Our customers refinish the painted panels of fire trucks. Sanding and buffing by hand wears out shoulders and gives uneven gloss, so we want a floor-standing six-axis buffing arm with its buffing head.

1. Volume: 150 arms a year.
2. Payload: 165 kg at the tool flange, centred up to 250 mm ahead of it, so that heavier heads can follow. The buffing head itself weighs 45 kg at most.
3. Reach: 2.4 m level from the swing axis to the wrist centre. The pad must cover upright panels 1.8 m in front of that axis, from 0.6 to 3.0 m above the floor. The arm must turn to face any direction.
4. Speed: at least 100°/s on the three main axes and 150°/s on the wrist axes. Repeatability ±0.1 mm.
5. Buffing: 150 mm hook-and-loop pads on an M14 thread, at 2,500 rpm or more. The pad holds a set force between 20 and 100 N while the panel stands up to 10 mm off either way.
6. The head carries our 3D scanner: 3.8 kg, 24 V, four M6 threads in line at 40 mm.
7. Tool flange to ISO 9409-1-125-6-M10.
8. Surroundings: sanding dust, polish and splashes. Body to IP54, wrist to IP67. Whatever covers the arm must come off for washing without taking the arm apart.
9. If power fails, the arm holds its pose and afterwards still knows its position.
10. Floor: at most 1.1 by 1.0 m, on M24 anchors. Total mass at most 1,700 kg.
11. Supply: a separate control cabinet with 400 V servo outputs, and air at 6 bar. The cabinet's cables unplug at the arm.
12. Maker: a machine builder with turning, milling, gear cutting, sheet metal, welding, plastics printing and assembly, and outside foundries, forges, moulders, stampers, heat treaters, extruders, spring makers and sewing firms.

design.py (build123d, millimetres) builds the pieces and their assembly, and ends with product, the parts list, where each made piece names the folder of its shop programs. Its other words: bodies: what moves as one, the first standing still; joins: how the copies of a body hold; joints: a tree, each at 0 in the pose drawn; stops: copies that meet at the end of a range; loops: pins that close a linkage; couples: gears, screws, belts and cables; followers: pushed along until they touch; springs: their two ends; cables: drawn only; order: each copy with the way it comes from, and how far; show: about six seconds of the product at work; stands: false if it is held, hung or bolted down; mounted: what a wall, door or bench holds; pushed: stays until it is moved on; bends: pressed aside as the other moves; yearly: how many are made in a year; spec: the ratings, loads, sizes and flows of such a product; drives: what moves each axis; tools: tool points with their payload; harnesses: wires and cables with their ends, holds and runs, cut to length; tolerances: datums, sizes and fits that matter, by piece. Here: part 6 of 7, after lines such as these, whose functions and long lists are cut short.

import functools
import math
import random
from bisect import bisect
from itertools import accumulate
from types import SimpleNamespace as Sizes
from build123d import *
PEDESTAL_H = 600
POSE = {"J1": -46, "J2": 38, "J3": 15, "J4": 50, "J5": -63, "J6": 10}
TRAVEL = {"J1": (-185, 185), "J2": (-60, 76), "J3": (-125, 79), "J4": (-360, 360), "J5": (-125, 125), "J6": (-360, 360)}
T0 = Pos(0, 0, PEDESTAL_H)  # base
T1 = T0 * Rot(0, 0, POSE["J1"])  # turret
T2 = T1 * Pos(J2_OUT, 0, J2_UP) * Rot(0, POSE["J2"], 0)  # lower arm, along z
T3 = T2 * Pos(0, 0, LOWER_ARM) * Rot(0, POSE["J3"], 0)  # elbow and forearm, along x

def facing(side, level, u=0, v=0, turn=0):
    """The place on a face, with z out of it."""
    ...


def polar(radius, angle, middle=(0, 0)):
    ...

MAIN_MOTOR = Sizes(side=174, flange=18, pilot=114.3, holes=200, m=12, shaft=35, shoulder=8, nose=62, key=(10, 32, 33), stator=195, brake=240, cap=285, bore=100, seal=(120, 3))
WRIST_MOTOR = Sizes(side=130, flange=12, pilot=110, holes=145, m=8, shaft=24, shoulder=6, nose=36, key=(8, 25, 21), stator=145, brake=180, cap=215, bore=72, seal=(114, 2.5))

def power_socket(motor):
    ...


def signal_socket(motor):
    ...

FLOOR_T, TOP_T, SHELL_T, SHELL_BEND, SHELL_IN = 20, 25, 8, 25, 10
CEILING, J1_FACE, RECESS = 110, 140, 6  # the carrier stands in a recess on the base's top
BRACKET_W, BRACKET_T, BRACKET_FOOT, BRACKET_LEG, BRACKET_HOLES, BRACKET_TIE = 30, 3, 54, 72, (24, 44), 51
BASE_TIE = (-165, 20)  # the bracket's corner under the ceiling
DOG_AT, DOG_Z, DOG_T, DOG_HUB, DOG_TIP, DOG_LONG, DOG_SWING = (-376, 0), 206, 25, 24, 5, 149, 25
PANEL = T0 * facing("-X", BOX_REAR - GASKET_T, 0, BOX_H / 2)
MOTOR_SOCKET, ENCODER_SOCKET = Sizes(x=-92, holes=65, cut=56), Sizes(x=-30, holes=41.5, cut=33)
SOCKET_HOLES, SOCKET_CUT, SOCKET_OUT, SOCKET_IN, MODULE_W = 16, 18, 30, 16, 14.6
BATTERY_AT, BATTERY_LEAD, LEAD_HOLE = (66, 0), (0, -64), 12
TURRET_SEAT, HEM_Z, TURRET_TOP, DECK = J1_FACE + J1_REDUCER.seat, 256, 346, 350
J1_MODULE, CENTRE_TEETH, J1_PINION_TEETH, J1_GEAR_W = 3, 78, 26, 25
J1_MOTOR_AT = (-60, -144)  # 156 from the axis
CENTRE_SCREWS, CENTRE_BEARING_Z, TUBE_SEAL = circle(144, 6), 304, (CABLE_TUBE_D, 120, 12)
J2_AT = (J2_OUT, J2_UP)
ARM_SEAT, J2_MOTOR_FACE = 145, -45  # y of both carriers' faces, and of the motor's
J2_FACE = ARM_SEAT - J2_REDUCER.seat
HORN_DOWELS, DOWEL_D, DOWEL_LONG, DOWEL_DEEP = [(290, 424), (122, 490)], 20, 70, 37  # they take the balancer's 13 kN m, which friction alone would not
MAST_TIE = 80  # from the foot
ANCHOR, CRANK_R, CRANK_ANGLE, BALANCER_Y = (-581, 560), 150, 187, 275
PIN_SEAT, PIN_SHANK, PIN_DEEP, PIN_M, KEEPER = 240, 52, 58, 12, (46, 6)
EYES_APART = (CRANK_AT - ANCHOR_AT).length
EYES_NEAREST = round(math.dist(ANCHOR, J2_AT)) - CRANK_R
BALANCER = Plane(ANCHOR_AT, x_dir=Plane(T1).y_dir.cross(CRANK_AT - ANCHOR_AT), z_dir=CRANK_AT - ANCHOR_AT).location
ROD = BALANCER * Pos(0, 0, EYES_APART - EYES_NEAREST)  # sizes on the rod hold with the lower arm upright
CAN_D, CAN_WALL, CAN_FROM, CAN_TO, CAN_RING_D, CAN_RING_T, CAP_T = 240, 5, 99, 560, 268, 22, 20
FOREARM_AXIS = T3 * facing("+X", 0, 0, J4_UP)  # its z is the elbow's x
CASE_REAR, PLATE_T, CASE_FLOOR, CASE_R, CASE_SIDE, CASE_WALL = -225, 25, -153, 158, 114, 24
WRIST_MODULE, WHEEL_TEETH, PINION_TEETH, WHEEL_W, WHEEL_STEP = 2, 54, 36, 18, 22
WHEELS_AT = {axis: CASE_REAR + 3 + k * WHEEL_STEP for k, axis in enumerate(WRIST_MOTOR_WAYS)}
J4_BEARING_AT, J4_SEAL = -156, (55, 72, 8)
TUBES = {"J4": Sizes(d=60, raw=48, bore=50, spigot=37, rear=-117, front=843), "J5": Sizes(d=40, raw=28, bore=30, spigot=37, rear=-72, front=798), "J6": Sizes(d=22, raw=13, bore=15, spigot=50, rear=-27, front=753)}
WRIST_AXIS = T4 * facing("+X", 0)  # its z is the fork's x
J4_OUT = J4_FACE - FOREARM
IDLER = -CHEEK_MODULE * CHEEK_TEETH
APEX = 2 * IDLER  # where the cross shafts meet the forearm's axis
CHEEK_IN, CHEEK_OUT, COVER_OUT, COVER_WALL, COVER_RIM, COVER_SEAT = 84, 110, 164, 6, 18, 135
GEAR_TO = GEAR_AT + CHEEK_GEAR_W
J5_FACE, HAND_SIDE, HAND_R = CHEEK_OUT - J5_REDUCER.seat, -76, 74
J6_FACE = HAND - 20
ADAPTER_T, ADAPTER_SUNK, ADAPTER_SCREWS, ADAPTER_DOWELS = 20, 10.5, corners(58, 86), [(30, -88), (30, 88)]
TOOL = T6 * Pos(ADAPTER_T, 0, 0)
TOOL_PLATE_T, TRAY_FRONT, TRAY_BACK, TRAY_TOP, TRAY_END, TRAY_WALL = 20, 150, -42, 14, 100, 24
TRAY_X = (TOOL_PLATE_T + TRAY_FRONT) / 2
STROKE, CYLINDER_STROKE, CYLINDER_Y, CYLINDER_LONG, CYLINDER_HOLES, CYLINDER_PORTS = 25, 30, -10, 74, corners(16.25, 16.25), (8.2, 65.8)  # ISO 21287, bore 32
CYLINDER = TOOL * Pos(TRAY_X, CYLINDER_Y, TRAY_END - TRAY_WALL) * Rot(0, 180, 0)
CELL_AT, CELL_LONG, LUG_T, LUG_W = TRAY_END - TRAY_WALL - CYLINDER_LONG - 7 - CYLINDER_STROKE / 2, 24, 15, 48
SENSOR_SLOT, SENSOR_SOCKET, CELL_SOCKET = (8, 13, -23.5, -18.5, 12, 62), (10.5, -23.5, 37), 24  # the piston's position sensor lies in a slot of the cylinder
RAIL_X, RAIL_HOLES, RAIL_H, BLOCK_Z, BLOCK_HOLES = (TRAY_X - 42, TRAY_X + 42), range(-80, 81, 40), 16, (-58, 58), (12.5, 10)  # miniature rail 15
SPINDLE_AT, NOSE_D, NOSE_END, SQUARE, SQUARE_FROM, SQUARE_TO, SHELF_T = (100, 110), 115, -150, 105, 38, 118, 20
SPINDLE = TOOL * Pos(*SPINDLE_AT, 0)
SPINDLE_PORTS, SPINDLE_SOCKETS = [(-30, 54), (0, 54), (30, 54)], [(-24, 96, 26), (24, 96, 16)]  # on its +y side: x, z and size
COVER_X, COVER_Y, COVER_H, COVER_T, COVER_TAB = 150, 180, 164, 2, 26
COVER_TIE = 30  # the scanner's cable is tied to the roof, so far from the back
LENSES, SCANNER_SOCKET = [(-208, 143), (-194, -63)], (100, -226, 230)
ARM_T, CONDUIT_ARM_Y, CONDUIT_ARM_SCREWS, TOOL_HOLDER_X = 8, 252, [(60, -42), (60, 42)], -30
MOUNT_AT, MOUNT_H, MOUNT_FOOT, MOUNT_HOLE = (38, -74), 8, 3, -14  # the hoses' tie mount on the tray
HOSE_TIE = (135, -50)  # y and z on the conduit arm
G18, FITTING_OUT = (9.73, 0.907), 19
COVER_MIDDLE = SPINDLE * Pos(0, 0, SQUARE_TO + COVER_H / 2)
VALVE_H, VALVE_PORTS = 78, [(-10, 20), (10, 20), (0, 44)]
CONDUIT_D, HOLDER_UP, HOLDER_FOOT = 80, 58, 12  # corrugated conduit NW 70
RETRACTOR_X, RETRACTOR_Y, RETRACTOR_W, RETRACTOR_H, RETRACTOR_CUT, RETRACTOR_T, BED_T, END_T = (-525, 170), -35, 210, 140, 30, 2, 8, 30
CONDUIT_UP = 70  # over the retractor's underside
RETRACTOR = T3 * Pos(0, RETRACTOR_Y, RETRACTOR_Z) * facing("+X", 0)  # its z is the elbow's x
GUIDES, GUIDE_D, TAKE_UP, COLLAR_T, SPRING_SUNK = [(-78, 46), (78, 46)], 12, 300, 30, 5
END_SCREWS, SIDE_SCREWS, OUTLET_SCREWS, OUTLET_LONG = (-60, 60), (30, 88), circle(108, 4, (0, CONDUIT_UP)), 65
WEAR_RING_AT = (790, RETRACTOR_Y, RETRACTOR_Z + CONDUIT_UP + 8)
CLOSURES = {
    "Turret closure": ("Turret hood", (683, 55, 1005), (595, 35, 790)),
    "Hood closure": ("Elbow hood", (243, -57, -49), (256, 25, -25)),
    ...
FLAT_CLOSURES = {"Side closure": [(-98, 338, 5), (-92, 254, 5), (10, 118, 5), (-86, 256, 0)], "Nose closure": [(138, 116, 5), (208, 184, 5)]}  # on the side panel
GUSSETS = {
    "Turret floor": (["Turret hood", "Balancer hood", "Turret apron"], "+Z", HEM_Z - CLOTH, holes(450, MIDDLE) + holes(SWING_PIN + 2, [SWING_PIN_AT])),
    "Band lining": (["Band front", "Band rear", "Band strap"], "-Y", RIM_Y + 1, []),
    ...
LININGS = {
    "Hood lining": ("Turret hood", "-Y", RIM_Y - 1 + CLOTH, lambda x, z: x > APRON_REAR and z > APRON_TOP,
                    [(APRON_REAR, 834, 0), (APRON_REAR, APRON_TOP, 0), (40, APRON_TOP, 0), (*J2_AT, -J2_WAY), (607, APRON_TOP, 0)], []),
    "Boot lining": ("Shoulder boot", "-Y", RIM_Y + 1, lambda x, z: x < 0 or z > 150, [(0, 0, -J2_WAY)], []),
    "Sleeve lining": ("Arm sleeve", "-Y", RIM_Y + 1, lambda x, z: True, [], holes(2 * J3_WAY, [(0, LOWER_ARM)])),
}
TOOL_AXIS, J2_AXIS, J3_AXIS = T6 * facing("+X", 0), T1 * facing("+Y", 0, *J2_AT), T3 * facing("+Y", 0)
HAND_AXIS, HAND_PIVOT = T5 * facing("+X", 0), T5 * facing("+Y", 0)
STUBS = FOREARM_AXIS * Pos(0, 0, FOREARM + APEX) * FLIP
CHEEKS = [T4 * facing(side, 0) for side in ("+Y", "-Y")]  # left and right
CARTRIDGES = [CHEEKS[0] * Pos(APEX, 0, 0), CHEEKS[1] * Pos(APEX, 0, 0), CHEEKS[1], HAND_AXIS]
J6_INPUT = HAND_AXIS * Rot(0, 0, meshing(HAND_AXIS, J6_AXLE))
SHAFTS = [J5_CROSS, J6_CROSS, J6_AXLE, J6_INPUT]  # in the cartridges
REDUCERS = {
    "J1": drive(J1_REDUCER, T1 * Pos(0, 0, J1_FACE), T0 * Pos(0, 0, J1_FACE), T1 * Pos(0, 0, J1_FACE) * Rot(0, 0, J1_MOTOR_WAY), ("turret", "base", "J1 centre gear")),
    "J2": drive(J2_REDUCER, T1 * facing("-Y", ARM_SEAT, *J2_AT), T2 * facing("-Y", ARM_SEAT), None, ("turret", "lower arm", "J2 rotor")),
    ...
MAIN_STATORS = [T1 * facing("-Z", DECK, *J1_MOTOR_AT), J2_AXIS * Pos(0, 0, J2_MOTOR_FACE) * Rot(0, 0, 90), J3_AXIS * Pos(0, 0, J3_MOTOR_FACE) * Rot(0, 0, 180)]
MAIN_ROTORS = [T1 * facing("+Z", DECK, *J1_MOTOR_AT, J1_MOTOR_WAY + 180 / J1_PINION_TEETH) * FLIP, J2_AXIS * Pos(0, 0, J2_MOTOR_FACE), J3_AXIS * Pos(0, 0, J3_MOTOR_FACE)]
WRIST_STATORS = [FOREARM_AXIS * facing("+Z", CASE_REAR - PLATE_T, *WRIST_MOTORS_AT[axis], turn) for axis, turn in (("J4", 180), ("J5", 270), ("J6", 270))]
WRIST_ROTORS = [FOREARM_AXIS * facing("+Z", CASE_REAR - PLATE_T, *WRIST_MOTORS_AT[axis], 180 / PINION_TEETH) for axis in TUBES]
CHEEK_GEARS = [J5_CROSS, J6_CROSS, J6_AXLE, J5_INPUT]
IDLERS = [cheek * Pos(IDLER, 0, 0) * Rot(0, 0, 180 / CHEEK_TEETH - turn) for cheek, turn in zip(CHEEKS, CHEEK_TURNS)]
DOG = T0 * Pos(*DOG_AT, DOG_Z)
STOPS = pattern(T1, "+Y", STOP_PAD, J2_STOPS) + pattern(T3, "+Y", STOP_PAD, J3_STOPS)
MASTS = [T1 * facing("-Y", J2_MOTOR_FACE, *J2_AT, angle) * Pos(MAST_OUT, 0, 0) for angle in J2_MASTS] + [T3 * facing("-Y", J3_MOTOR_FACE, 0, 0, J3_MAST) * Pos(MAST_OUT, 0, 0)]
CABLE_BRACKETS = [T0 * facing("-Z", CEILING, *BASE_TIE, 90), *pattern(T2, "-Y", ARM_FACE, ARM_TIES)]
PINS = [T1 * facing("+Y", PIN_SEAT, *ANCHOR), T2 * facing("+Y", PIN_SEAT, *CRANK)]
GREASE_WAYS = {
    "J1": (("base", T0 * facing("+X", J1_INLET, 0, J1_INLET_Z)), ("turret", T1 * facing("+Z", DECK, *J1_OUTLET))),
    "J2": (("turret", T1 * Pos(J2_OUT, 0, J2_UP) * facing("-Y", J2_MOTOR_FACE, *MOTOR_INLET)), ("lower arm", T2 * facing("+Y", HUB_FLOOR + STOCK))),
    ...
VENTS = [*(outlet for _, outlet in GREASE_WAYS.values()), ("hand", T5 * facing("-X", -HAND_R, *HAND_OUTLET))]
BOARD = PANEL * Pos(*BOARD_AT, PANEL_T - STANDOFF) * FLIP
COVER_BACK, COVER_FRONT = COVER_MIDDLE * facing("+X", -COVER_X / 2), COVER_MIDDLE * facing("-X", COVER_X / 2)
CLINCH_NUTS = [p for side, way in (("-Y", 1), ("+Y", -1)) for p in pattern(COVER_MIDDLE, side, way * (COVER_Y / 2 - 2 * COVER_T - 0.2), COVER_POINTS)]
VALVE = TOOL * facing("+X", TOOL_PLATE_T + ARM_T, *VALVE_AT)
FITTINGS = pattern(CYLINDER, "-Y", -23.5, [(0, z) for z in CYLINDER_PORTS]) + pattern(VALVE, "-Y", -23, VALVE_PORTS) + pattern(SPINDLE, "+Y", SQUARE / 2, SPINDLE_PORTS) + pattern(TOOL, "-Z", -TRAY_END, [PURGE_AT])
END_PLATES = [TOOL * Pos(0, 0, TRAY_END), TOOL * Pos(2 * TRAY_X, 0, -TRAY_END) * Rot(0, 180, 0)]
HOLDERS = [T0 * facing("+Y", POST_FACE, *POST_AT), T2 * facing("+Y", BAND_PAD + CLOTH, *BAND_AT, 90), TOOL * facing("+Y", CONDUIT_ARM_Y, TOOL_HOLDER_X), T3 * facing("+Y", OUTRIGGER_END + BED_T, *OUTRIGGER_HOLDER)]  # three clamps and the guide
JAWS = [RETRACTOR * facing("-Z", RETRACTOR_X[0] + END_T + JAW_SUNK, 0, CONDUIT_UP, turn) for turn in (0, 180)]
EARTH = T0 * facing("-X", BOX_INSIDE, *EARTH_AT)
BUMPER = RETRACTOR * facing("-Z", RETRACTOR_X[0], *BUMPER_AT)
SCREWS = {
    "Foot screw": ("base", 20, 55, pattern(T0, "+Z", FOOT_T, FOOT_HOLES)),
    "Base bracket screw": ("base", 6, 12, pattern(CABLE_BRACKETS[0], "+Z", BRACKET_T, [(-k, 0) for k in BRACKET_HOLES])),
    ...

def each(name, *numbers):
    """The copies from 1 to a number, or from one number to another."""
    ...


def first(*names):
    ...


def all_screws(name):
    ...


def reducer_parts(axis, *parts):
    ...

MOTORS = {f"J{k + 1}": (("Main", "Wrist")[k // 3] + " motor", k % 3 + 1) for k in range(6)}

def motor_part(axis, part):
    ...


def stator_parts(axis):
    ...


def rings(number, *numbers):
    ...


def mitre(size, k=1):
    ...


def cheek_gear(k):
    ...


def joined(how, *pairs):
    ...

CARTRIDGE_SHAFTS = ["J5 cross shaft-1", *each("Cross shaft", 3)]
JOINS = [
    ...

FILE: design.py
    # Bought seals, bushes, small dowels and clinched parts bring their own oversize, and are drawn without it
    *joined("press", ("Cable tube", "Base"), ("Tube seal", "Turret"), ("J4 seal", "Elbow"), ("Wrist seal", "Forearm"), ("Stub seal", "J4 reducer input"), ("Dog pin", "Base"), ("Swing pin", "Turret"),
             ("Pivot pin", "Horn"), ("Pivot pin-2", "Lower arm"), ("Rod bush", "Can cap"), ("Tool dowel", "Tool flange"), ("J6 reducer input", "Cross shaft-3"),
            *((copy, host) for name, count, host in (("Standoff", 4, "Connector panel"), ("Clinch nut", 4, "Cover back"), ("Idler pin", 2, "Fork"), ("Plate dowel", 2, "Elbow"), ("Horn dowel", 2, "Turret"),
                                                         ("Foot dowel", 2, "Top plate"), ("Adapter dowel", 2, "Adapter plate")) for copy in each(name, count)),
            *zip(each("Buffer", 4), each("Stop post", 4)),
            # The keys under the tubes' open slots are driven into tight seats.
            *((f"{axis} tube key-{k}", host) for axis, hosts in zip(TUBES, (("J4 wheel", "J4 reducer input"), ("J5 wheel", "J5 stub"), ("J6 shaft", "J6 stub"))) for k, host in enumerate(hosts, 1)),
            ("Bearing 6002 inner", "J6 shaft"),  # its outer ring slides, under the wave spring
            # A ring on a seat of its own nominal size has a transition fit and lies against a shoulder
            *(pair for number, k, outer, inner in [(6824, 1, "Turret", "Centre gear"), (6011, 1, "Elbow", "J4 wheel"), (6906, 1, "J4 wheel", "J5 wheel"), (6902, 1, "J5 wheel", "J6 shaft"), (6902, 2, "J5 stub", "J6 stub"),
                                                   (6802, 1, "J5 wheel", "J6 shaft"), (6802, 2, "J5 stub", "J6 stub"), (6913, 1, "Forearm", "J4 reducer input"),
                                                   (6007, 1, "J4 flange", "J5 stub"), (6817, 1, "Hand", "Cartridge-3"), *((6204, k, f"Idler gear-{k}", f"Idler pin-{k}") for k in (1, 2)),
                                                   *((6004, k + 1, f"Cartridge-{k // 2 + 1}", CARTRIDGE_SHAFTS[k // 2]) for k in range(8))] for pair in zip(rings(number, k), (outer, inner)))),
    *joined("sew", ("Turret hood", "Balancer hood"), ("Turret hood", "Turret apron"), ("Balancer hood", "Turret apron"), ("Balancer flap", "Turret apron"), ("Balancer flap", "Balancer hood"), ("Side panel", "Motor pouch"),
            *((band, other) for band in ("Band front", "Band rear") for other in ("Shoulder boot", "Arm sleeve")), *((name, panel) for name, (panels, *_) in GUSSETS.items() for panel in panels),
            *((name, panel) for name, (panel, *_) in (LININGS | CLOSURES).items()), *((name, "Side panel") for name in FLAT_CLOSURES), ("Boot lining", "Band lining"), ("Sleeve lining", "Band lining"),
            ("Wrist gusset", "Cheek cap-2"), ("Cheek disc-2", "Cheek cap-2")),
    *joined("clamp", *zip(each("Stop ring", 2), each("Guide rod", 2))),
    *joined("glue", ("Skirt", "Top plate"), ("Turret floor", "Turret"), ("Band lining", "Lower arm"), ("Gaiter disc", "Hand"), ("Bell collar", "Adapter plate"), ("Buffing pad", "Backing plate"), *zip(each("Cheek disc", 2), each("Cheek cover", 2))),
]


# ---------------------------------------------------------------- joints and drives
def point(place, *at):
    return [round(v, 4) for v in (place * Pos(*at or (0, 0, 0))).position]


def along(place, *way):
    return [round(v, 7) for v in (place * Pos(*way or (0, 0, 1))).position - place.position]


def hinge(name, on, moves, place, z=0, **more):
    travel = {"range": [end - POSE[name] for end in TRAVEL[name]]} if name in TRAVEL else {}
    return {"name": name, "type": "hinge", "on": on, "moves": moves, "at": point(place, 0, 0, z), "axis": along(place), **travel, **more}


def shaft(name, on, place, z):
    return hinge(name, on, name, place, z)


def slide(name, on, place, travel, **more):
    return {"name": name, "type": "slide", "on": on, "moves": name, "at": point(place), "axis": along(place), "range": travel, **more}


def geared(follows, drive, ratio, follower, driver, **more):
    return {"follows": follows, "drive": drive, "ratio": ratio, "between": [name if "-" in name else f"{name}-1" for name in (follower, driver)], **more}


def reduced(follows, axis, way=1):
    return geared(follows, axis, way * REDUCERS[axis].gear.ratio, f"{axis} reducer input", f"{axis} reducer crank", unit=True)


def balancer_at(j2):
    """The can's slope and the distance of its eyes at an angle of the lower arm."""
    x, z = polar(CRANK_R, CRANK_ANGLE - j2, J2_AT)
    return math.degrees(math.atan2(z - ANCHOR[1], x - ANCHOR[0])), math.dist((x, z), ANCHOR)


JOINTS = [
    hinge("J1", "base", "turret", T1, J1_FACE + 60), hinge("J2", "turret", "lower arm", J2_AXIS, ARM_SEAT - 60), hinge("J3", "lower arm", "elbow", J3_AXIS, ARM_SEAT - 50),
    hinge("stop dog", "base", "stop dog", DOG, DOG_T / 2, range=[-DOG_SWING, DOG_SWING]),
    slide("collar", "elbow", RETRACTOR * Pos(*GUIDES[0], RETRACTOR_X[0] + END_T), [0, TAKE_UP]),
    hinge("J4", "elbow", "fork", WRIST_AXIS, J4_OUT - 35), hinge("J5", "fork", "hand", CHEEKS[0], J5_FACE + 30), hinge("J6", "hand", "flange", HAND_AXIS, J6_FACE - 30),
    shaft("J1 centre gear", "turret", T1, CENTRE_BEARING_Z), shaft("J1 rotor", "turret", T1 * Pos(*J1_MOTOR_AT, 0), DECK + 10), shaft("J2 rotor", "turret", MAIN_ROTORS[1], -10), shaft("J3 rotor", "elbow", MAIN_ROTORS[2], -10),
    *(shaft(f"{axis} tube", "elbow", FOREARM_AXIS, z) for axis, z in zip(TUBES, (J4_BEARING_AT, WHEELS_AT["J4"], CASE_REAR))), *(shaft(f"{axis} rotor", "elbow", rotor, -6) for axis, rotor in zip(TUBES, WRIST_ROTORS)),
    *(shaft(name, "fork", CHEEKS[0] * Pos(x, 0, 0), z) for name, x, z in (("J5 input", 0, CHEEK_OUT - 6), ("J5 idler", IDLER, GEAR_TO - 7), ("J5 cross shaft", APEX, CHEEK_IN),
                                                                          ("J6 axle", 0, -CHEEK_IN), ("J6 idler", IDLER, 7 - GEAR_TO), ("J6 cross shaft", APEX, -CHEEK_IN))),
    shaft("J6 input", "hand", HAND_AXIS, CHEEK_IN),
    # Both eyes of the balancer are ball joints that only swing in one plane
    hinge("balancer can", "turret", "balancer can", PINS[0], BALANCER_Y - PIN_SEAT, range=[balancer_at(POSE["J2"])[0] - balancer_at(j2)[0] + more for j2, more in zip(TRAVEL["J2"][::-1], (-1, 1))]),
    slide("balancer rod", "balancer can", BALANCER * Pos(0, 0, CAN_TO), [EYES_NEAREST - EYES_APART - 1, balancer_at(TRAVEL["J2"][1])[1] - EYES_APART + 1]),
    slide("carriage", "flange", TOOL * Pos(RAIL_X[0], TRAY_TOP + 6, 0), [-STROKE / 2, STROKE / 2]),
    shaft("spindle", "carriage", SPINDLE, NOSE_END + 50),
]
WRIST_RATIO = -WHEEL_TEETH / PINION_TEETH

# Each wrist train is listed for its own axis only: J4 also turns J5 and J6 a little, and J5 turns J6, which the controller corrects
COUPLES = [
    reduced("J1 centre gear", "J1", -1), geared("J1 rotor", "J1 centre gear", -CENTRE_TEETH / J1_PINION_TEETH, "J1 pinion", "Centre gear"), reduced("J2 rotor", "J2"), reduced("J3 rotor", "J3", -1), reduced("J4 tube", "J4"),
    reduced("J5 input", "J5"), geared("J5 idler", "J5 input", -1, "Idler gear", "Cheek gear-4"), geared("J5 cross shaft", "J5 idler", -1, "Cheek gear", "Idler gear"),
    geared("J5 tube", "J5 cross shaft", 1, "Hollow mitre", "Cross mitre"),
    reduced("J6 input", "J6"), geared("J6 axle", "J6 input", 1, "Small mitre-3", "Small mitre-4"), geared("J6 idler", "J6 axle", -1, "Idler gear-2", "Cheek gear-3"),
    geared("J6 cross shaft", "J6 idler", -1, "Cheek gear-2", "Idler gear-2"), geared("J6 tube", "J6 cross shaft", -1, "Small mitre", "Small mitre-2"),
    *(geared(f"{axis} rotor", f"{axis} tube", WRIST_RATIO, f"{axis} pinion", f"{axis} wheel") for axis in TUBES),
]
# Rated and peak torque, speed. At full reach with 165 kg, weight asks 9,600 N m of J2, of which the balancer takes 6,100.
# Its drive is left with 4,480 at most, at 36 degrees, and with 5,070 when the load stands as far out as the wrist allows.
RATINGS = {"J1": (4400, 11000, 130), "J2": (5200, 13000, 115), "J3": (4900, 12000, 125), "J4": (940, 2400, 180), "J5": (940, 2400, 180), "J6": (490, 1400, 260)}
DRIVES = [
    # The motor of J6 turns with J4 as well as with J5
    *({"joint": axis, "by": [motor_part(axis, "stator"), motor_part(axis, "rotor")], "rated": rated, "peak": peak, "speed": speed, "brake": True, **{"J5": {"with": "J4"}, "J6": {"with": "J5"}}.get(axis, {})}
      for axis, (rated, peak, speed) in RATINGS.items()),
    {"joint": "carriage", "by": first("Air cylinder", "Cylinder rod"), "rated": 400, "peak": 480, "speed": 100},
    {"joint": "spindle", "by": first("Spindle housing", "Spindle shaft"), "rated": 7, "peak": 14, "speed": 18000},
]


# ---------------------------------------------------------------- order of assembly
def start(*names):
    return {"put": [name if name[0] == "@" or "-" in name[-3:] else f"{name}-1" for name in names]}


def put(names, place, travel, *way):
    """They come along the z axis of a place, or another way in it; with a negative travel, from the other side."""
    return {**start(*[names] if isinstance(names, str) else names), "from": [math.copysign(1, travel) * v for v in along(place, *way)], "travel": abs(travel)}


def driven(*names):
    """A step for the screws of each name that point the same way."""
    steps = []
    for name in names:
        _, _, long, places = SCREWS[name]
        for way in dict.fromkeys(tuple(round(v, 4) for v in along(place)) for place in places):
            alike = [(copy, place) for copy, place in zip(all_screws(name), places) if math.dist(along(place), way) < 0.01]
            steps.append(put([copy for copy, _ in alike], alike[0][1], long + 5))
    return steps


def slipped(copy, *moves):
    """It comes by several moves (place, x, y, z), given from its seat outward."""
    return {**start(copy), "path": [along(*move) for move in moves]}


def driven_from_aside(name, axis, square=False, sunk=0):
    """Screws that are brought in toward an axis, or square to the nearest edge, before they are driven; sunk: the depth of their seats."""
    _, _, long, places = SCREWS[name]
    aside = lambda x, y: (3 * x * (abs(x) > abs(y) or not square), 3 * y * (abs(x) < abs(y) or not square))
    return [slipped(copy, (place, 0, 0, long + sunk + 5), (axis, *aside(x, y), 0)) for copy, place in zip(all_screws(name), places) for x, y, _ in [point(axis.inverse() * place)]]


def keyed(copy, place):
    return put(copy, place, 12, 1, 0, 0)


def group(name, *steps):
    return {"group": name, "steps": list(steps)}


def tied(*names):
    return [{**start(name), "in_place": "tied"} for name in names]


def motor_group(axis, place, *steps):
    return group(f"{axis} motor", start(*stator_parts(axis), motor_part(axis, "rotor")), put(motor_part(axis, "O-ring"), place, 80), keyed(motor_part(axis, "key"), place), *steps)


def reducer_group(axis, *steps):
    unit = REDUCERS[axis]
    return group(f"{axis} reducer", start(*reducer_parts(axis)), put(f"{axis} O-ring", unit.case, math.copysign(160, unit.gear.seat - unit.gear.heads)),
                 put(f"{axis} carrier O-ring", unit.carrier, -20), *steps)


def greasing(*rooms):
    fittings = {room: (f"Grease nipple-{k}" if k else "Base nipple", f"Vent plug-{k + 1}") for k, room in enumerate(GREASE_WAYS)}
    return [put(name, place, 20) for room in rooms for name, (_, place) in zip(fittings[room], GREASE_WAYS[room])]


def stops(*numbers):
    return [step for k in numbers for step in (put(f"Stop post-{k}", STOPS[k - 1], 60), put(f"Buffer-{k}", STOPS[k - 1], 60))]


def mitre_steps(size, k, place):
    gear, key, clip, behind, before = mitre(size, k)
    return [put(behind, place, -60), keyed(key, place), put(gear, place, -60), put(before, place, -30), put(clip, place, -30)]


def gear_steps(k):
    gear, key, clip = cheek_gear(k)
    return [keyed(key, CHEEK_GEARS[k - 1]), put(gear, CHEEK_GEARS[k - 1], 50), put(clip, CHEEK_GEARS[k - 1], 20)]


def cartridge_group(k, size, number, *steps):
    place = CARTRIDGES[k - 1]
    return group(f"cartridge {k}", start(f"Cartridge-{k}"), put(f"Cartridge O-ring-{k}", place, -50),
                 put(rings(6004, 2 * k - 1), place, -30), put(rings(6004, 2 * k), place, 30), put(CARTRIDGE_SHAFTS[k - 1], place, -150), *mitre_steps(size, number, SHAFTS[k - 1]), *steps)


def holder(k, what):
    return [put(f"Conduit holder-{k}" if k < 4 else "Conduit guide", HOLDERS[k - 1], 40), *driven(f"{what} holder screw")]


ORDER = [
    # pedestal
    start("Floor plate"), *(put(shell, T0, 100) for shell in each("Pedestal shell", 2)), put("Top plate", T0, 100), put("Conduit post", HOLDERS[0], 50), put(each("Foot dowel", 2), T0, 40),
    # base and turret, joined by the J1 reducer
    reducer_group("J1", put("Centre gear", T1, 60), *driven("Centre gear screw"), put(rings(6824), T1, 40)),
    group("base", start("Base"), put("Cable tube", T0, 60), put("Cable bracket-1", T0, -120), *driven("Base bracket screw"), put("Stop dog", T0, 40), put("Dog pin", T0, 60)),
    group("swing unit", start("Turret"), put("Swing pin", T1, -60), put("Tube seal", T1, -140), put("@J1 reducer", T1, -140), *driven("J1 case screw"), put("@base", T1, -260), *driven("J1 carrier screw")),
    put("@swing unit", T0, 100), *driven_from_aside("Foot screw", T0, square=True),
    motor_group("J1", MAIN_ROTORS[0], put("J1 pinion", MAIN_ROTORS[0], 80), put("J1 pinion clip", MAIN_ROTORS[0], 20)), put("@J1 motor", T1, 120), *driven("J1 motor screw"), *greasing("J1"),
    # shoulder
    reducer_group("J2"), put("@J2 reducer", J2_AXIS, 160), *driven("J2 case screw"), motor_group("J2", MAIN_ROTORS[1]), put("@J2 motor", J2_AXIS, -300), *driven("J2 motor screw", "J2 draw bolt"),
    put("Cable mast-1", MASTS[0], 40), put("Cable mast-2", MASTS[1], 40), *driven("Turret mast screw"), *stops(1, 2), *driven("J2 stop screw"),
    put(each("Horn dowel", 2), J2_AXIS, 50), put("Horn", J2_AXIS, 200), *driven("Horn screw"), put("Pivot pin-1", J2_AXIS, 80),
    group("lower arm", start("Lower arm"), put("Pivot pin-2", J2_AXIS, 80), put(each("Cable bracket", 2, 3), J2_AXIS, -100), *driven("Arm bracket screw")), put("@lower arm", J2_AXIS, 100), *driven("J2 carrier screw"), *greasing("J2"),
    group("can", start("Can bottom"), put("Can tube", BALANCER, 40), put("Can ring", BALANCER, 40)), group("can cap", start("Can cap"), put("Rod bush", BALANCER, 60)),
    group("piston", start("Piston"), put("Balancer rod", ROD, 40), *driven("Piston screw"), put("Guide ring", ROD, -30)),
    group("balancer", start("@can"), put(["Rod end body-1", "Rod end ball-1"], BALANCER, -60), put("@piston", BALANCER, 480), *(put(f"{size} spring", BALANCER, 620) for size in ("Inner", "Middle", "Outer")),
          put("@can cap", BALANCER, 240), *driven("Can screw"), put(["Rod end body-2", "Rod end ball-2"], BALANCER, 60)),
    put("@balancer", J2_AXIS, 260), put(each("Pin keeper", 2), J2_AXIS, 20), *driven("Anchor pin screw", "Crank pin screw"), put(each("Can plug", 2), BALANCER, -20),
    # elbow
    reducer_group("J3"), motor_group("J3", MAIN_ROTORS[2]),
    group("elbow", start("Elbow"), put("@J3 reducer", J3_AXIS, 140), *driven("J3 case screw"), put("Cable mast-3", MASTS[2], 40), *driven("Elbow mast screw"), put("@J3 motor", J3_AXIS, -260), *driven("J3 motor screw", "J3 draw bolt"),
          *stops(3, 4), *driven("J3 stop screw"), put("J4 seal", FOREARM_AXIS, -120), put(each("Plate dowel", 2), FOREARM_AXIS, -30)),
    put("@elbow", J3_AXIS, -100), *driven("J3 carrier screw"), *greasing("J3"),
    # forearm: the tubes are put on their stubs on the bench, in the open, and go in with the J4 reducer
    group("forearm", start("Forearm"), put("Wrist seal", FOREARM_AXIS, 80)), put("@forearm", FOREARM_AXIS, 40), *driven_from_aside("Forearm screw", FOREARM_AXIS),
    reducer_group("J4", put("Stub seal", FOREARM_AXIS, 50), put(rings(6913), FOREARM_AXIS, -80)),
    group("stubs", start("J5 stub"), put(rings(6007), STUBS, -60), put("J6 stub", STUBS, -400), put(rings(6902, 2), STUBS, -40), put(rings(6802, 2), STUBS, 80), put("J6 stub shim", STUBS, 80), put("J6 stub clip", STUBS, 80)),
    group("J4 flange", start("J4 flange"), put("@stubs", STUBS, 100), put("J4 flange shim", STUBS, 290), put("J4 flange clip", STUBS, 290)),
    group("drive line", start("@J4 reducer"), put("@J4 flange", WRIST_AXIS, 340), *driven("J4 carrier screw"), put("Fork O-ring", WRIST_AXIS, 20), *mitre_steps("Hollow", 1, STUBS), *mitre_steps("Small", 1, STUBS),
          *(step for axis, travel in (("J6", 60), ("J5", 840), ("J4", 930)) for step in (keyed(f"{axis} tube key-2", FOREARM_AXIS), put(f"{axis} tube", FOREARM_AXIS, -travel)))),
    put("@drive line", FOREARM_AXIS, 1040), *driven("J4 case screw"),
    # the wrist's wheels go into the tubes from the open gear case; each is turned until its key finds the slot, one key after the other
    group("J4 wheel", start("J4 wheel"), put(rings(6011), FOREARM_AXIS, 100), keyed("J4 tube key-1", FOREARM_AXIS)),
    group("J6 wheel", start("J6 shaft"), keyed("J6 wheel key", FOREARM_AXIS), put("J6 wheel", FOREARM_AXIS, -60), put(rings(6002), FOREARM_AXIS, -30), put(rings(6902), FOREARM_AXIS, 240)),
    group("J5 wheel", start("J5 wheel"), put(rings(6906), FOREARM_AXIS, 170), put("@J6 wheel", FOREARM_AXIS, -240), put(rings(6802), FOREARM_AXIS, 80), *(keyed(f"{axis} tube key-1", FOREARM_AXIS) for axis in ("J5", "J6"))),
    put("@J4 wheel", FOREARM_AXIS, -180), put("@J5 wheel", FOREARM_AXIS, -280),
    *(motor_group(axis, rotor, put(f"{axis} pinion", rotor, 60), put(f"Draw washer-{k}", rotor, 30), *driven(f"{axis} draw bolt")) for k, (axis, rotor) in enumerate(zip(TUBES, WRIST_ROTORS), 1)),
    group("motor plate", start("Motor plate"), put("Wave spring", FOREARM_AXIS, 20)), put("@motor plate", FOREARM_AXIS, -40), *driven("Motor plate screw"), *greasing("wheels"),
    *(put(f"@{axis} motor", FOREARM_AXIS, -120) for axis in TUBES), *driven("Wrist motor screw"),
    # wrist
    cartridge_group(1, "Cross", 1), cartridge_group(2, "Small", 2), cartridge_group(3, "Small", 3), cartridge_group(4, "Small", 4, keyed("Gear key-5", J6_INPUT)),
    reducer_group("J5"), reducer_group("J6"), *(group(f"idler {k}", start(f"Idler gear-{k}"), put(rings(6204, k), IDLERS[k - 1], 30), put(f"Idler clip-{k}", IDLERS[k - 1], 20)) for k in (1, 2)),
    group("hand", start("Hand"), put(rings(6817), HAND_PIVOT, -30), put("@cartridge 4", HAND_AXIS, 160), *driven("Hand cartridge screw"), put("@J6 reducer", HAND_AXIS, 60), *driven("J6 case screw")),
    group("fork", start("Fork"), *(put(f"Idler pin-{k}", CHEEKS[k - 1], 40) for k in (1, 2)), put("@hand", HAND_AXIS, 220), put("@J5 reducer", CHEEKS[0], 80), *driven("J5 case screw", "J5 carrier screw"), put("@cartridge 3", CHEEKS[1], 120)),
    put("@fork", WRIST_AXIS, 100), *driven_from_aside("Fork screw", WRIST_AXIS), put("@cartridge 1", CHEEKS[0], 120), put("@cartridge 2", CHEEKS[1], 120), *driven("Left cartridge screw", "Right cartridge screw"),
    *(step for k in range(1, 5) for step in gear_steps(k)),
    *(step for k, (cheek, side) in enumerate(zip(CHEEKS, ("Left", "Right")), 1)
      for step in (put(f"@idler {k}", cheek, 40), put(f"Gear clip-{k + 4}", cheek, 20), put(f"Cheek gasket-{k}", cheek, 60), put(f"Cheek cover-{k}", cheek, 60), *driven(f"{side} cover screw"), *greasing(side))),
    put("Tool flange", TOOL_AXIS, 30), *driven("J6 carrier screw"), *greasing("J4", "J6"), put(f"Vent plug-{len(VENTS)}", VENTS[-1][1], 20),
    # connector panel
    *driven("Earth screw"),
    group("panel", start("Connector panel"), put(each("Standoff", 4), PANEL, 20), put(["Panel socket", "Encoder socket"], PANEL, 40), put("Battery box", PANEL, 20), *driven("Socket screw", "Battery box screw"),
          put("Encoder board", BOARD, 30), *driven("Board screw"), put("Panel gasket", PANEL, -40)), put("@panel", PANEL, 45), *driven("Panel screw"),
    # tool
    put("Tool dowel", TOOL_AXIS, 30), put("Pilot ring", TOOL_AXIS, 30), put("Adapter plate", TOOL_AXIS, 30), *driven("Tool screw"), put(each("Adapter dowel", 2), TOOL_AXIS, 30),
    group("cylinder", start("Air cylinder", "Cylinder rod", "Position sensor"), put("Load cell", TOOL, -30), put("Drive lug", TOOL, -30), *driven("Load cell screw")),
    group("back cover", start("Cover back"), *(put(each("Clinch nut", k, k + 1), CLINCH_NUTS[k], 10) for k in (1, 3))),
    group("carriage", start("Carriage"), put("Spindle shelf", TOOL, 30, 0, 1, 0), *driven("Shelf screw")),
    group("slide", start("Slide tray"), put("@cylinder", TOOL, 70, 0, 1, 0), *driven("Cylinder screw"), put(each("Air fitting", 2), FITTINGS[0], 30), put("Tie mount", FITTINGS[0], 10), *driven("Mount button screw"),
          put(each("Rail", 2), TOOL, 20, 0, 1, 0), *driven("Rail screw"),
          *(put([f"Rail block-{k}", f"Rail block-{k + 2}"], TOOL, way * 80) for k, way in ((1, -1), (2, 1))), *(put(f"End plate-{k}", END_PLATES[k - 1], 20) for k in (1, 2)), *driven("End plate button screw"),
          put("Air fitting-9", FITTINGS[8], 20), put("@carriage", TOOL, 30, 0, 1, 0), *driven("Block screw", "Lug screw"),
          put(["Spindle housing", "Spindle nose", "Spindle shaft"], TOOL, 240), *driven("Spindle screw"), put(each("Air fitting", 6, 8), FITTINGS[5], 20), put("@back cover", COVER_BACK, -160), *driven("Spindle cover screw"),
          put("Cover front", COVER_FRONT, -170), *driven("Cover button screw"), put("Scanner bracket", TOOL, -30, 0, 1, 0), *driven("Scanner bracket screw")),
    group("conduit arm", start("Conduit arm"), put("Valve", VALVE, 20), *driven("Valve screw"), put(each("Air fitting", 3, 5), FITTINGS[2], 20), *holder(3, "Tool")),
    group("tool", start("Tool plate"), put("@conduit arm", TOOL_AXIS, 30), *driven("Conduit arm screw"), put("@slide", TOOL_AXIS, 200), *driven("Tray screw"),
          put(["Scanner", *each("Scanner lens", 2)], TOOL, -120, 0, 1, 0), *driven("Scanner screw")),
    put("@tool", TOOL_AXIS, 120), *driven_from_aside("Adapter screw", TOOL_AXIS, sunk=ADAPTER_SUNK), put("Backing plate", TOOL, -30), put("Buffing pad", TOOL, -30),
    *tied("Skirt", "Turret floor", "Turret hood", "Turret apron", "Balancer hood", "Balancer flap", "Band lining", "Band strap", "Band front", "Band rear", "Band patch", "Shoulder boot", "Arm sleeve", "Side panel", "Elbow hood",
          "Motor pouch", "Nose gusset", "Forearm sleeve", *each("Cheek disc", 2), *each("Cheek cap", 2), "Wrist gusset", "Wrist sleeve", "Gaiter disc", "Hand gaiter", "Bell collar", "Flange bell", *LININGS, *CLOSURES, *FLAT_CLOSURES),
    # dress pack: the conduit is threaded through before the jaws and the wear ring are closed on it
    group("collar", start("Collar"), put(each("Grip jaw", 2), JAWS[0], 20), *driven("Jaw button screw")),
    group("retractor", start("Retractor bed"), put("Retractor leg", T3, -20), put("Outrigger foot", T3, -100), *driven("Bed fixing screw"), put("Retractor rear end", T3, 20), put(each("Guide rod", 2), RETRACTOR, 30),
          put("@collar", RETRACTOR, 700), put(each("Stop ring", 2), RETRACTOR, 340), *driven("Stop ring screw"), put("Return spring", RETRACTOR, 660), put("Retractor front end", RETRACTOR, 40), *driven("End screw", "Guide screw"),
          put("Outlet", RETRACTOR, 20), put("Bumper", BUMPER, 20), *driven("Outlet screw", "Bumper screw"), put("Outrigger", HOLDERS[2], 20), put("Outrigger plate", HOLDERS[2], 20), *driven("Outrigger screw"), *holder(4, "Outrigger")),
    put("@retractor", T3, 280), *driven("Bed screw", "Leg screw"), put("Retractor cover", T3, 160), *driven("Retractor button screw"), *holder(1, "Post"), *holder(2, "Arm"), put("Wear ring", T3, 60),
]


# ---------------------------------------------------------------- wiring
# The cabinet is left out; its two cables end at the sockets of the base's panel.
#   400 V, six servo amplifiers: 20 A (50 A peak) to each of J1 to J3, 7.5 A (20 A peak) to each of J4 to J6; panel socket, a module with three 40 A contacts for each motor, three wires
#   earth: panel socket, a lead to the base's own screw, and a wire to each motor
#   24 V 7 A, brake outputs: 1.2 A to each main brake, 0.8 A to each wrist brake; two small contacts of the motor's module, two wires
#   5 V 1.5 A and six serial inputs: encoder socket, encoder board (fuse), a screened cable for each encoder, 0.1 A each
#   6 V, four cells in the battery box: encoder board (fuse and diode), to the encoders while the power is off
#   through the conduit: the spindle's drive (400 V 4.5 A) and its feedback; 24 V for the scanner (1.3 A, with its data) and the valve (0.3 A); the load cell's amplifier; the slide's position sensor; air at 6 bar, and purge air
#   The stop buttons of the cell act in the cabinet on two channels: they cut the amplifiers and let the brakes close.
POWER_CORES = {"U": "brown", "V": "black", "W": "grey", "PE": "green-yellow", "BR+": "red", "BR-": "blue"}
MODULE_PINS = [(-11, -3), (0, -3), (11, -3), (-11, 4), (4, 4), (11, 4)]  # of those cores
STATORS = dict(zip(MOTORS, [(stator, MAIN_MOTOR) for stator in MAIN_STATORS] + [(stator, WRIST_MOTOR) for stator in WRIST_STATORS]))


def end(on, by, place, at, out, **more):
    return {"on": on, "by": by, "at": point(place, *at), "out": along(place, *out), **more}


def tie(on, place, at, way):
    return {"tie": on, "at": point(place, *at), "along": along(place, *way)}


def breakout(place, at, way):
    return {"at": point(place, *at), "along": along(place, *way)}


def via(place, *points):
    return [point(place, *p) for p in points]


def motor_harness(name, after, holds, runs, exits):
    """Motor wires and encoder cables of the axes in exits, which gives the ways that their angled plugs turn."""
    row = lambda axis: MODULE_W * (int(axis[1]) - 3.5)
    pins = {f"{axis}{core}": point(PANEL, MOTOR_SOCKET.x + x, row(axis) + y, -SOCKET_IN) for axis in exits for core, (x, y) in zip(POWER_CORES, MODULE_PINS)}
    ends = {"panel": end("Panel socket-1", "ferrule", PANEL, (MOTOR_SOCKET.x, sum(map(row, exits)) / len(exits), -SOCKET_IN), (0, 0, -1), pins=pins, amps=40, mm2=6, after="@panel")}
    wires, cables = [], []
    for axis, turns in exits.items():
        (stator, motor), k = STATORS[axis], int(axis[1])
        for what, part, plug, mouth, turn in zip(("power", "encoder"), ("stator", "cap"), ("M23 6", "M12 8"), (power_socket(motor), signal_socket(motor)), turns):
            ends[f"{axis} {what}"] = end(motor_part(axis, part), plug, stator, mouth, (1, 0, 0), keyed="lead length and label", **({"exit": turn} if turn else {}))
        ends[f"{axis} board"] = {"board": "Encoder board-1", "ref": f"J{k + 1}", "after": "@panel", "keyed": "label"}
        size, phase, brake = (4, 20, 1.2) if motor is MAIN_MOTOR else (1.5, 7.5, 0.8)
        wires += [[f"{axis}{core}", f"panel.{axis}{core}", f"{axis} power.{pin}", f"{mm2} mm2 flex PTFE 600 V {colour}", amps]
                  for pin, ((core, colour), mm2, amps) in enumerate(zip(POWER_CORES.items(), (size, size, size, min(size, 2.5), 0.5, 0.5), (phase, phase, phase, 0, brake, brake)), 1)]
        cables += [{"kind": "6x0.25 screened robot cable, twisted pairs", "d": 6.1, "from": f"{axis} board", "to": f"{axis} encoder",
                    "cores": [[net, str(pin), str(pin), colour, 0.1] for pin, (net, colour) in enumerate((("+5V", "red"), (f"D{k}+", "green"), ("VBAT", "pink"), ("GND", "blue"), (f"D{k}-", "yellow"), ("GND", "grey")), 1)]}]
    return {"name": name, "after": after, "ends": ends, "holds": holds, "runs": [run if isinstance(run, dict) or "board" in run[0] or "encoder" in run[-1] else {"via": run, "cover": "braid"} for run in runs], "wires": wires, "cables": cables}


def conduit_mouth(y, z):
    return {"by": "open", "body": "flange", "fitted_in_place": True, "at": point(TOOL, TOOL_HOLDER_X + 22, CONDUIT_ARM_Y + HOLDER_UP + y, z), "out": along(TOOL_AXIS)}


def line(name, kind, d, start, to, cores=(), taken=0):
    """taken: how many pins other lines use at the start."""
    return {"kind": kind, "d": d, "from": start, "to": to, **({"cores": [[f"{name} {net}", str(taken + pin), str(pin), colour, amps] for pin, (net, colour, amps) in enumerate(cores, 1)]} if cores else {})}


def tool_lead(name, kind, d, start, to, way, cores=(), **holds):
    """From a place in the conduit's mouth; the way holds lengths, points and holds."""
    return {"name": name, "after": "Buffing pad-1", "ends": {"conduit": conduit_mouth(*start), "unit": to}, "holds": holds,
            "runs": [["conduit", *(point(TOOL, *p) if isinstance(p, tuple) else p for p in way), "unit"]], "cables": [line(name, kind, d, "conduit", "unit", cores)]}


def fitting(k):
    return end(f"Air fitting-{k}", "fitting", FITTINGS[k - 1], (0, 0, FITTING_OUT), (0, 0, 1), fitted_in_place=True)


def slide_plug(on, place, at, turn):
    return end(on, "M5 4", place, at, (0, -1, 0), exit=along(TOOL, *turn), keyed="lead length and label")


def spindle_plug(k, plug):
    x, z, _ = SPINDLE_SOCKETS[k]
    return end("Spindle housing-1", plug, SPINDLE, (x, SQUARE / 2 + 14, z), (0, 1, 0))


X, Y, Z = ((1, 0, 0), (0, 1, 0), (0, 0, 1))
HOSE, SIGNAL_CORES = "blue PU hose 6x4", [("supply", "brown", 0.3), ("A", "white", 0.02), ("0V", "blue", 0.3), ("B", "black", 0.02)]
DATA_NETS = ["+5V_IN", *(f"D{k}+" for k in range(1, 7)), "GND", *(f"D{k}-" for k in range(1, 7))]
# Both harnesses hang in the hollow of J1, laid straight at J1 = 0, and twist there by 185 degrees over 0.67 m: 275 a metre. So the motors have single fine-stranded wires
# in a loose sleeve, which bear 450 a metre, and the encoder cables are thin enough for 295.
# The arm's harness crosses J2 and J3 in loops, and lies inside the lower arm between them.
SWING_BUNDLE_R, ARM_BUNDLE_R = 8, 10
HARNESSES = [
    motor_harness("Swing and shoulder", "Tool flange-1",
                  {"box": breakout(T0, (-250, 44, 62), X), "base": tie("Cable bracket-1", T0, (BASE_TIE[0], BASE_TIE[1] + BRACKET_T + SWING_BUNDLE_R, CEILING - BRACKET_TIE), X), "mast": tie("Cable mast-2", MASTS[1], (SWING_BUNDLE_R, 0, MAST_TIE), Y)},
                  [["panel", 220, "box", 87, "base", 1250, *via(T0, (-70, 28, 40), (-2, 12, 100)), *via(T1, (0, -20, 400), (12, -20, 770), (75, -80, 835), (155, -125, 780)), "mast"], ["J1 board", 145, "box"], ["J2 board", 150, "box"],
                   ["mast", 190, *via(T1, (160, -135, 555)), "J1 power"], ["mast", 295, *via(T1, (150, -175, 575), (90, -175, 545)), "J1 encoder"],
                   ["mast", 270, *via(T1, (190, -165, 555)), "J2 power"], ["mast", 325, *via(T1, (180, -220, 570)), "J2 encoder"]],
                  {"J1": (None, along(T1, 0, 0, -1)), "J2": (along(T1, -1, 0, 0), along(T1, -1, 0, 0))}),
    motor_harness("Arm", "Tool flange-1",
                  {"box": breakout(T0, (-245, -4, 62), (1, 0.2, 0)), "base": tie("Cable bracket-1", T0, (BASE_TIE[0], BASE_TIE[1] - ARM_BUNDLE_R, CEILING - BRACKET_TIE), X), "mast": tie("Cable mast-1", MASTS[0], (ARM_BUNDLE_R, 0, MAST_TIE), Y),
                   "shoulder": tie("Cable bracket-2", CABLE_BRACKETS[1], (ARM_BUNDLE_R, 0, BRACKET_TIE), Z), "upper": tie("Cable bracket-3", CABLE_BRACKETS[2], (ARM_BUNDLE_R, 0, BRACKET_TIE), Z),
                   "elbow": tie("Cable mast-3", MASTS[2], (ARM_BUNDLE_R, 0, MAST_TIE), Y), "motors": breakout(T3, (-215, -90, 62), (1, 0.2, 0))},
                  [["panel", 180, "box", 82, "base", 1370, *via(T0, (-70, -2, 38), (6, -16, 100)), *via(T1, (5, 15, 400), (18, 12, 770), (100, -60, 865), (200, -115, 835)), "mast", 610,
                    *via(T1, (430, -120, 850), (455, -90, 970), (440, -10, 950)), "shoulder"],
                   {"via": ["shoulder", 800, *via(T2, (24, 165, 268), (26, 198, 350), (28, 196, 640), (88, 177, 778), (130, 168, 840)), "upper"], "cover": "braid"},
                   ["upper", 690, *via(T3, (140, 0, -200), (40, -60, -280), (-115, -80, -180)), "elbow", 116, "motors"], *([f"{axis} board", long, "box"] for axis, long in (("J3", 185), ("J4", 165), ("J5", 175), ("J6", 190))),
                   ["motors", 335, *via(T3, (-290, -100, 62), (-335, -140, 30), (-290, -170, -8)), "J3 power"], ["motors", 400, *via(T3, (-310, -170, 40), (-240, -260, 10)), "J3 encoder"],
                   ["motors", 410, *via(T3, (-340, -150, 95), (-370, -166, 230)), "J4 power"], ["motors", 510, *via(T3, (-400, -150, 90), (-449, -160, 230)), "J4 encoder"],
                   ["motors", 255, *via(T3, (-340, -70, 20)), "J5 power"], ["motors", 325, *via(T3, (-400, -60, 45)), "J5 encoder"],
                   ["motors", 152, "J6 power"], ["motors", 285, *via(T3, (-400, -92, 58)), "J6 encoder"]],
                  {"J3": (None, None), "J4": (None, None), "J5": (along(T3, 0, -1, 0), along(T3, 0, -1, 0)), "J6": (along(T3, *X), None)}),
    {"name": "Encoder input", "after": "Board screw-1",
     "ends": {"socket": end("Encoder socket-1", "ferrule", PANEL, (ENCODER_SOCKET.x, 0, -SOCKET_IN), (0, 0, -1), pins={str(k + 1): point(PANEL, ENCODER_SOCKET.x + 6 * (k // 7) - 3, 6 * (k % 7) - 18, -SOCKET_IN) for k in range(14)}),
              "board": {"board": "Encoder board-1", "ref": "J1"}},
     "runs": [{"via": ["socket", 135, "board"], "cover": "twisted"}],
     "wires": [[net, f"socket.{pin}", f"board.{pin}", *(("AWG20 " + ("red" if pin == 1 else "blue"), 0.6) if pin in (1, 8) else ("AWG26 " + ("green" if pin < 8 else "yellow"), 0.02))] for pin, net in enumerate(DATA_NETS, 1)]},
    {"name": "Battery", "after": "Board screw-1",
     "ends": {"cells": end("Battery box-1", "lead", PANEL, (BATTERY_AT[0] + BATTERY_LEAD[0], BATTERY_LEAD[1], -1), (0, 0, -1)), "board": {"board": "Encoder board-1", "ref": "J8"}},
     "runs": [["cells", 60, "board"]], "wires": [["BAT", "cells.1", "board.1", "AWG24 red", 0.01], ["GND", "cells.2", "board.2", "AWG24 black", 0.01]]},
    {"name": "Earth", "after": "@panel",
     "ends": {"socket": end("Panel socket-1", "screw", PANEL, (MOTOR_SOCKET.x, 5 - MOTOR_SOCKET.cut, -SOCKET_IN), (0, 0, -1)), "screw": end("Earth screw-1", "ring M6", EARTH, (0, 0, 0), X, row=along(EARTH))},
     "runs": [["socket", 220, "screw"]], "wires": [["PE", "socket.1", "screw.1", "4 mm2 green-yellow"]]},
    tool_lead("Spindle power", "orange 4x1.5 screened robot cable", 8.6, (0, 18), spindle_plug(0, "M23 6"), [470, (70, 370, 35), (70, 410, 150), (76, 330, 150)],
              [(core, colour, 4.5 * (core != "PE")) for core, colour in list(POWER_CORES.items())[:4]]),
    tool_lead("Spindle feedback", "green 4x0.25 screened robot cable", 5.2, (16, 8), spindle_plug(1, "M12 4"), [370, (100, 380, 50), (128, 330, 115)], SIGNAL_CORES),
    tool_lead("Scanner", "blue 8x0.25 screened robot cable, twisted pairs", 6.8, (-14, 18), end("Scanner-1", "M12 8", TOOL, SCANNER_SOCKET, Z), [440, (40, 310, 90), (50, 285, 220), (55, 215, 300), "roof", 375, (70, -20, 305), (95, -170, 335)],
              [("24V", "brown", 0.7), ("0V", "blue", 0.7), ("24V", "red", 0.7), ("0V", "black", 0.7), ("TX+", "yellow", 0.02), ("TX-", "orange", 0.02), ("RX+", "white", 0.02), ("RX-", "green", 0.02)],
              roof=tie("Cover back-1", COVER_MIDDLE, (COVER_TIE - COVER_X / 2, 0, COVER_H / 2 + 3.6), Y)),
    tool_lead("Valve", "4x0.25 screened robot cable", 5.2, (-20, -8), end("Valve-1", "M12 4", VALVE, (0, 0, VALVE_H + 12), Z), [320, (170, 285, -14), (210, 245, -20)], SIGNAL_CORES),
    tool_lead("Air supply", HOSE, 6, (2, -22), fitting(5), [260, (60, 300, -70), (70, 250, -125)]),
    *(tool_lead(f"Spindle {what}", HOSE, 6, start, fitting(k), [long, (70, 380, 20), (x, far, high), (x, 330, high - 20), (x, 235, 56)])
      for what, k, start, x, far, high, long in (("cooling", 6, (20, -6), 62, 470, 120, 585), ("exhaust", 7, (12, -16), 100, 420, 170, 590), ("purge", 8, (2, -2), 140, 390, 80, 440))),
    {"name": "Slide", "after": "Scanner screw-1",
     "ends": {"conduit": conduit_mouth(-10, -22), "cell": slide_plug("Load cell-1", TOOL, (TRAY_X, CYLINDER_Y - CELL_SOCKET, CELL_AT - CELL_LONG / 2), (-0.7, 0, 0.7)),
              "position": slide_plug("Position sensor-1", CYLINDER, SENSOR_SOCKET, (-1, 0, 0)),
              "valve down": fitting(3), "valve up": fitting(4), "down": fitting(1), "up": fitting(2), "purge": fitting(9)},
     "holds": {"arm": tie("Conduit arm-1", TOOL, (TOOL_PLATE_T + ARM_T + 7.6, *HOSE_TIE), Y), "tray": tie("Tie mount-1", TOOL, (MOUNT_AT[0], TRAY_BACK - MOUNT_H - 6, MOUNT_AT[1]), Z)},
     "runs": [["conduit", 235, *via(TOOL, (40, 285, -55), (38, 225, -92), (34, 175, -66)), "arm"],
              {"via": ["arm", 295, *via(TOOL, (32, 85, -95), (30, 45, -143), (32, -15, -145), (37, -50, -118)), "tray"], "cover": "ties"},
              ["arm", 280, *via(TOOL, (28, 88, -105), (22, 50, -160), (50, 5, -168)), "purge"],
              ["valve down", 162, *via(TOOL, (46, 188, -104)), "arm"], ["valve up", 160, *via(TOOL, (46, 200, -116)), "arm"],
              ["tray", 205, *via(TOOL, (40, -66, 10), (62, -74, 58)), "down"], ["tray", 132, *via(TOOL, (42, -66, -20), (62, -74, 12)), "up"],
              ["tray", 120, *via(TOOL, (26, -56, -36), (30, -52, -12), (52, -50, -6)), "cell"], ["tray", 150, *via(TOOL, (30, -54, -20), (30, -52, 20)), "position"]],
     "cables": [*(line(name, "4x0.14 screened robot cable", 3.5, "conduit", name, SIGNAL_CORES, k * len(SIGNAL_CORES)) for k, name in enumerate(("cell", "position"))),
                line("Slide purge", HOSE, 6, "conduit", "purge"), *(line(way, HOSE, 6, f"valve {way}", way) for way in ("down", "up"))]},
]


def led(body, place, *at, way=None):
    return [body, point(place, *at), *([along(place, *way)] if way else [])]


def held(body, k, way):
    return [led(body, HOLDERS[k], side * way * 30, 0, HOLDER_UP, way=(way, 0, 0)) for side in (-1, 1)]


# It slides through the guide on the outrigger. From there to the clamp on the lower arm, 1.15 m at most, it is 1.5 m long, and so feeds the retractor's whole stroke.
CONDUIT_LOOP = [(5, 330, -320), (-230, 515, -240), (-275, 595, -95), (-160, 420, 355)]

# The ranges are the arm's own; while the conduit is on, the controller holds J1, J4 and J6 to what it allows
CONDUIT = {"d": CONDUIT_D, "finish": "black rubber", "through": [
    led("base", T0, -150, 480, CONDUIT_D / 2 + FLOOR_T - PEDESTAL_H + 4, way=(0.3, 0, 1)), led("base", T0, 20, 420, 20), *held("base", 0, 1), led("turret", T1, 215, 625, 215), led("turret", T1, 235, 690, 520),
    led("lower arm", T2, -215, 590, 200), *held("lower arm", 1, -1), *(led("elbow", T3, *p) for p in CONDUIT_LOOP), *held("elbow", 3, -1), led("elbow", T3, -575, 340, 530), led("elbow", T3, -640, 150, 485),
    led("collar", RETRACTOR, 0, CONDUIT_UP, RETRACTOR_X[0] - 20, way=(0, 0, 1)), led("elbow", RETRACTOR, 0, CONDUIT_UP, RETRACTOR_X[1] + OUTLET_LONG, way=(0, 0, 1)), led("elbow", T3, *WEAR_RING_AT, way=(1, 0, 0)),
    led("elbow", T3, 1000, -10, 470), *held("flange", 2, 1)]}

# Both of the horn's dowels carry load, so neither stands in a slot: their holes are finished in one set-up, each within this zone.
HORN_DOWEL_ZONE = 0.025
TOLERANCES = {name: {"features": [{"at": point(facing(side, J2_FACE, *p), 0, 0, -DOWEL_D / 2), "d": DOWEL_D, "size": "H7", "position": HORN_DOWEL_ZONE} for p in HORN_DOWELS]}
              for name, side in (("Turret", "+Y"), ("Horn", "-Y"))}
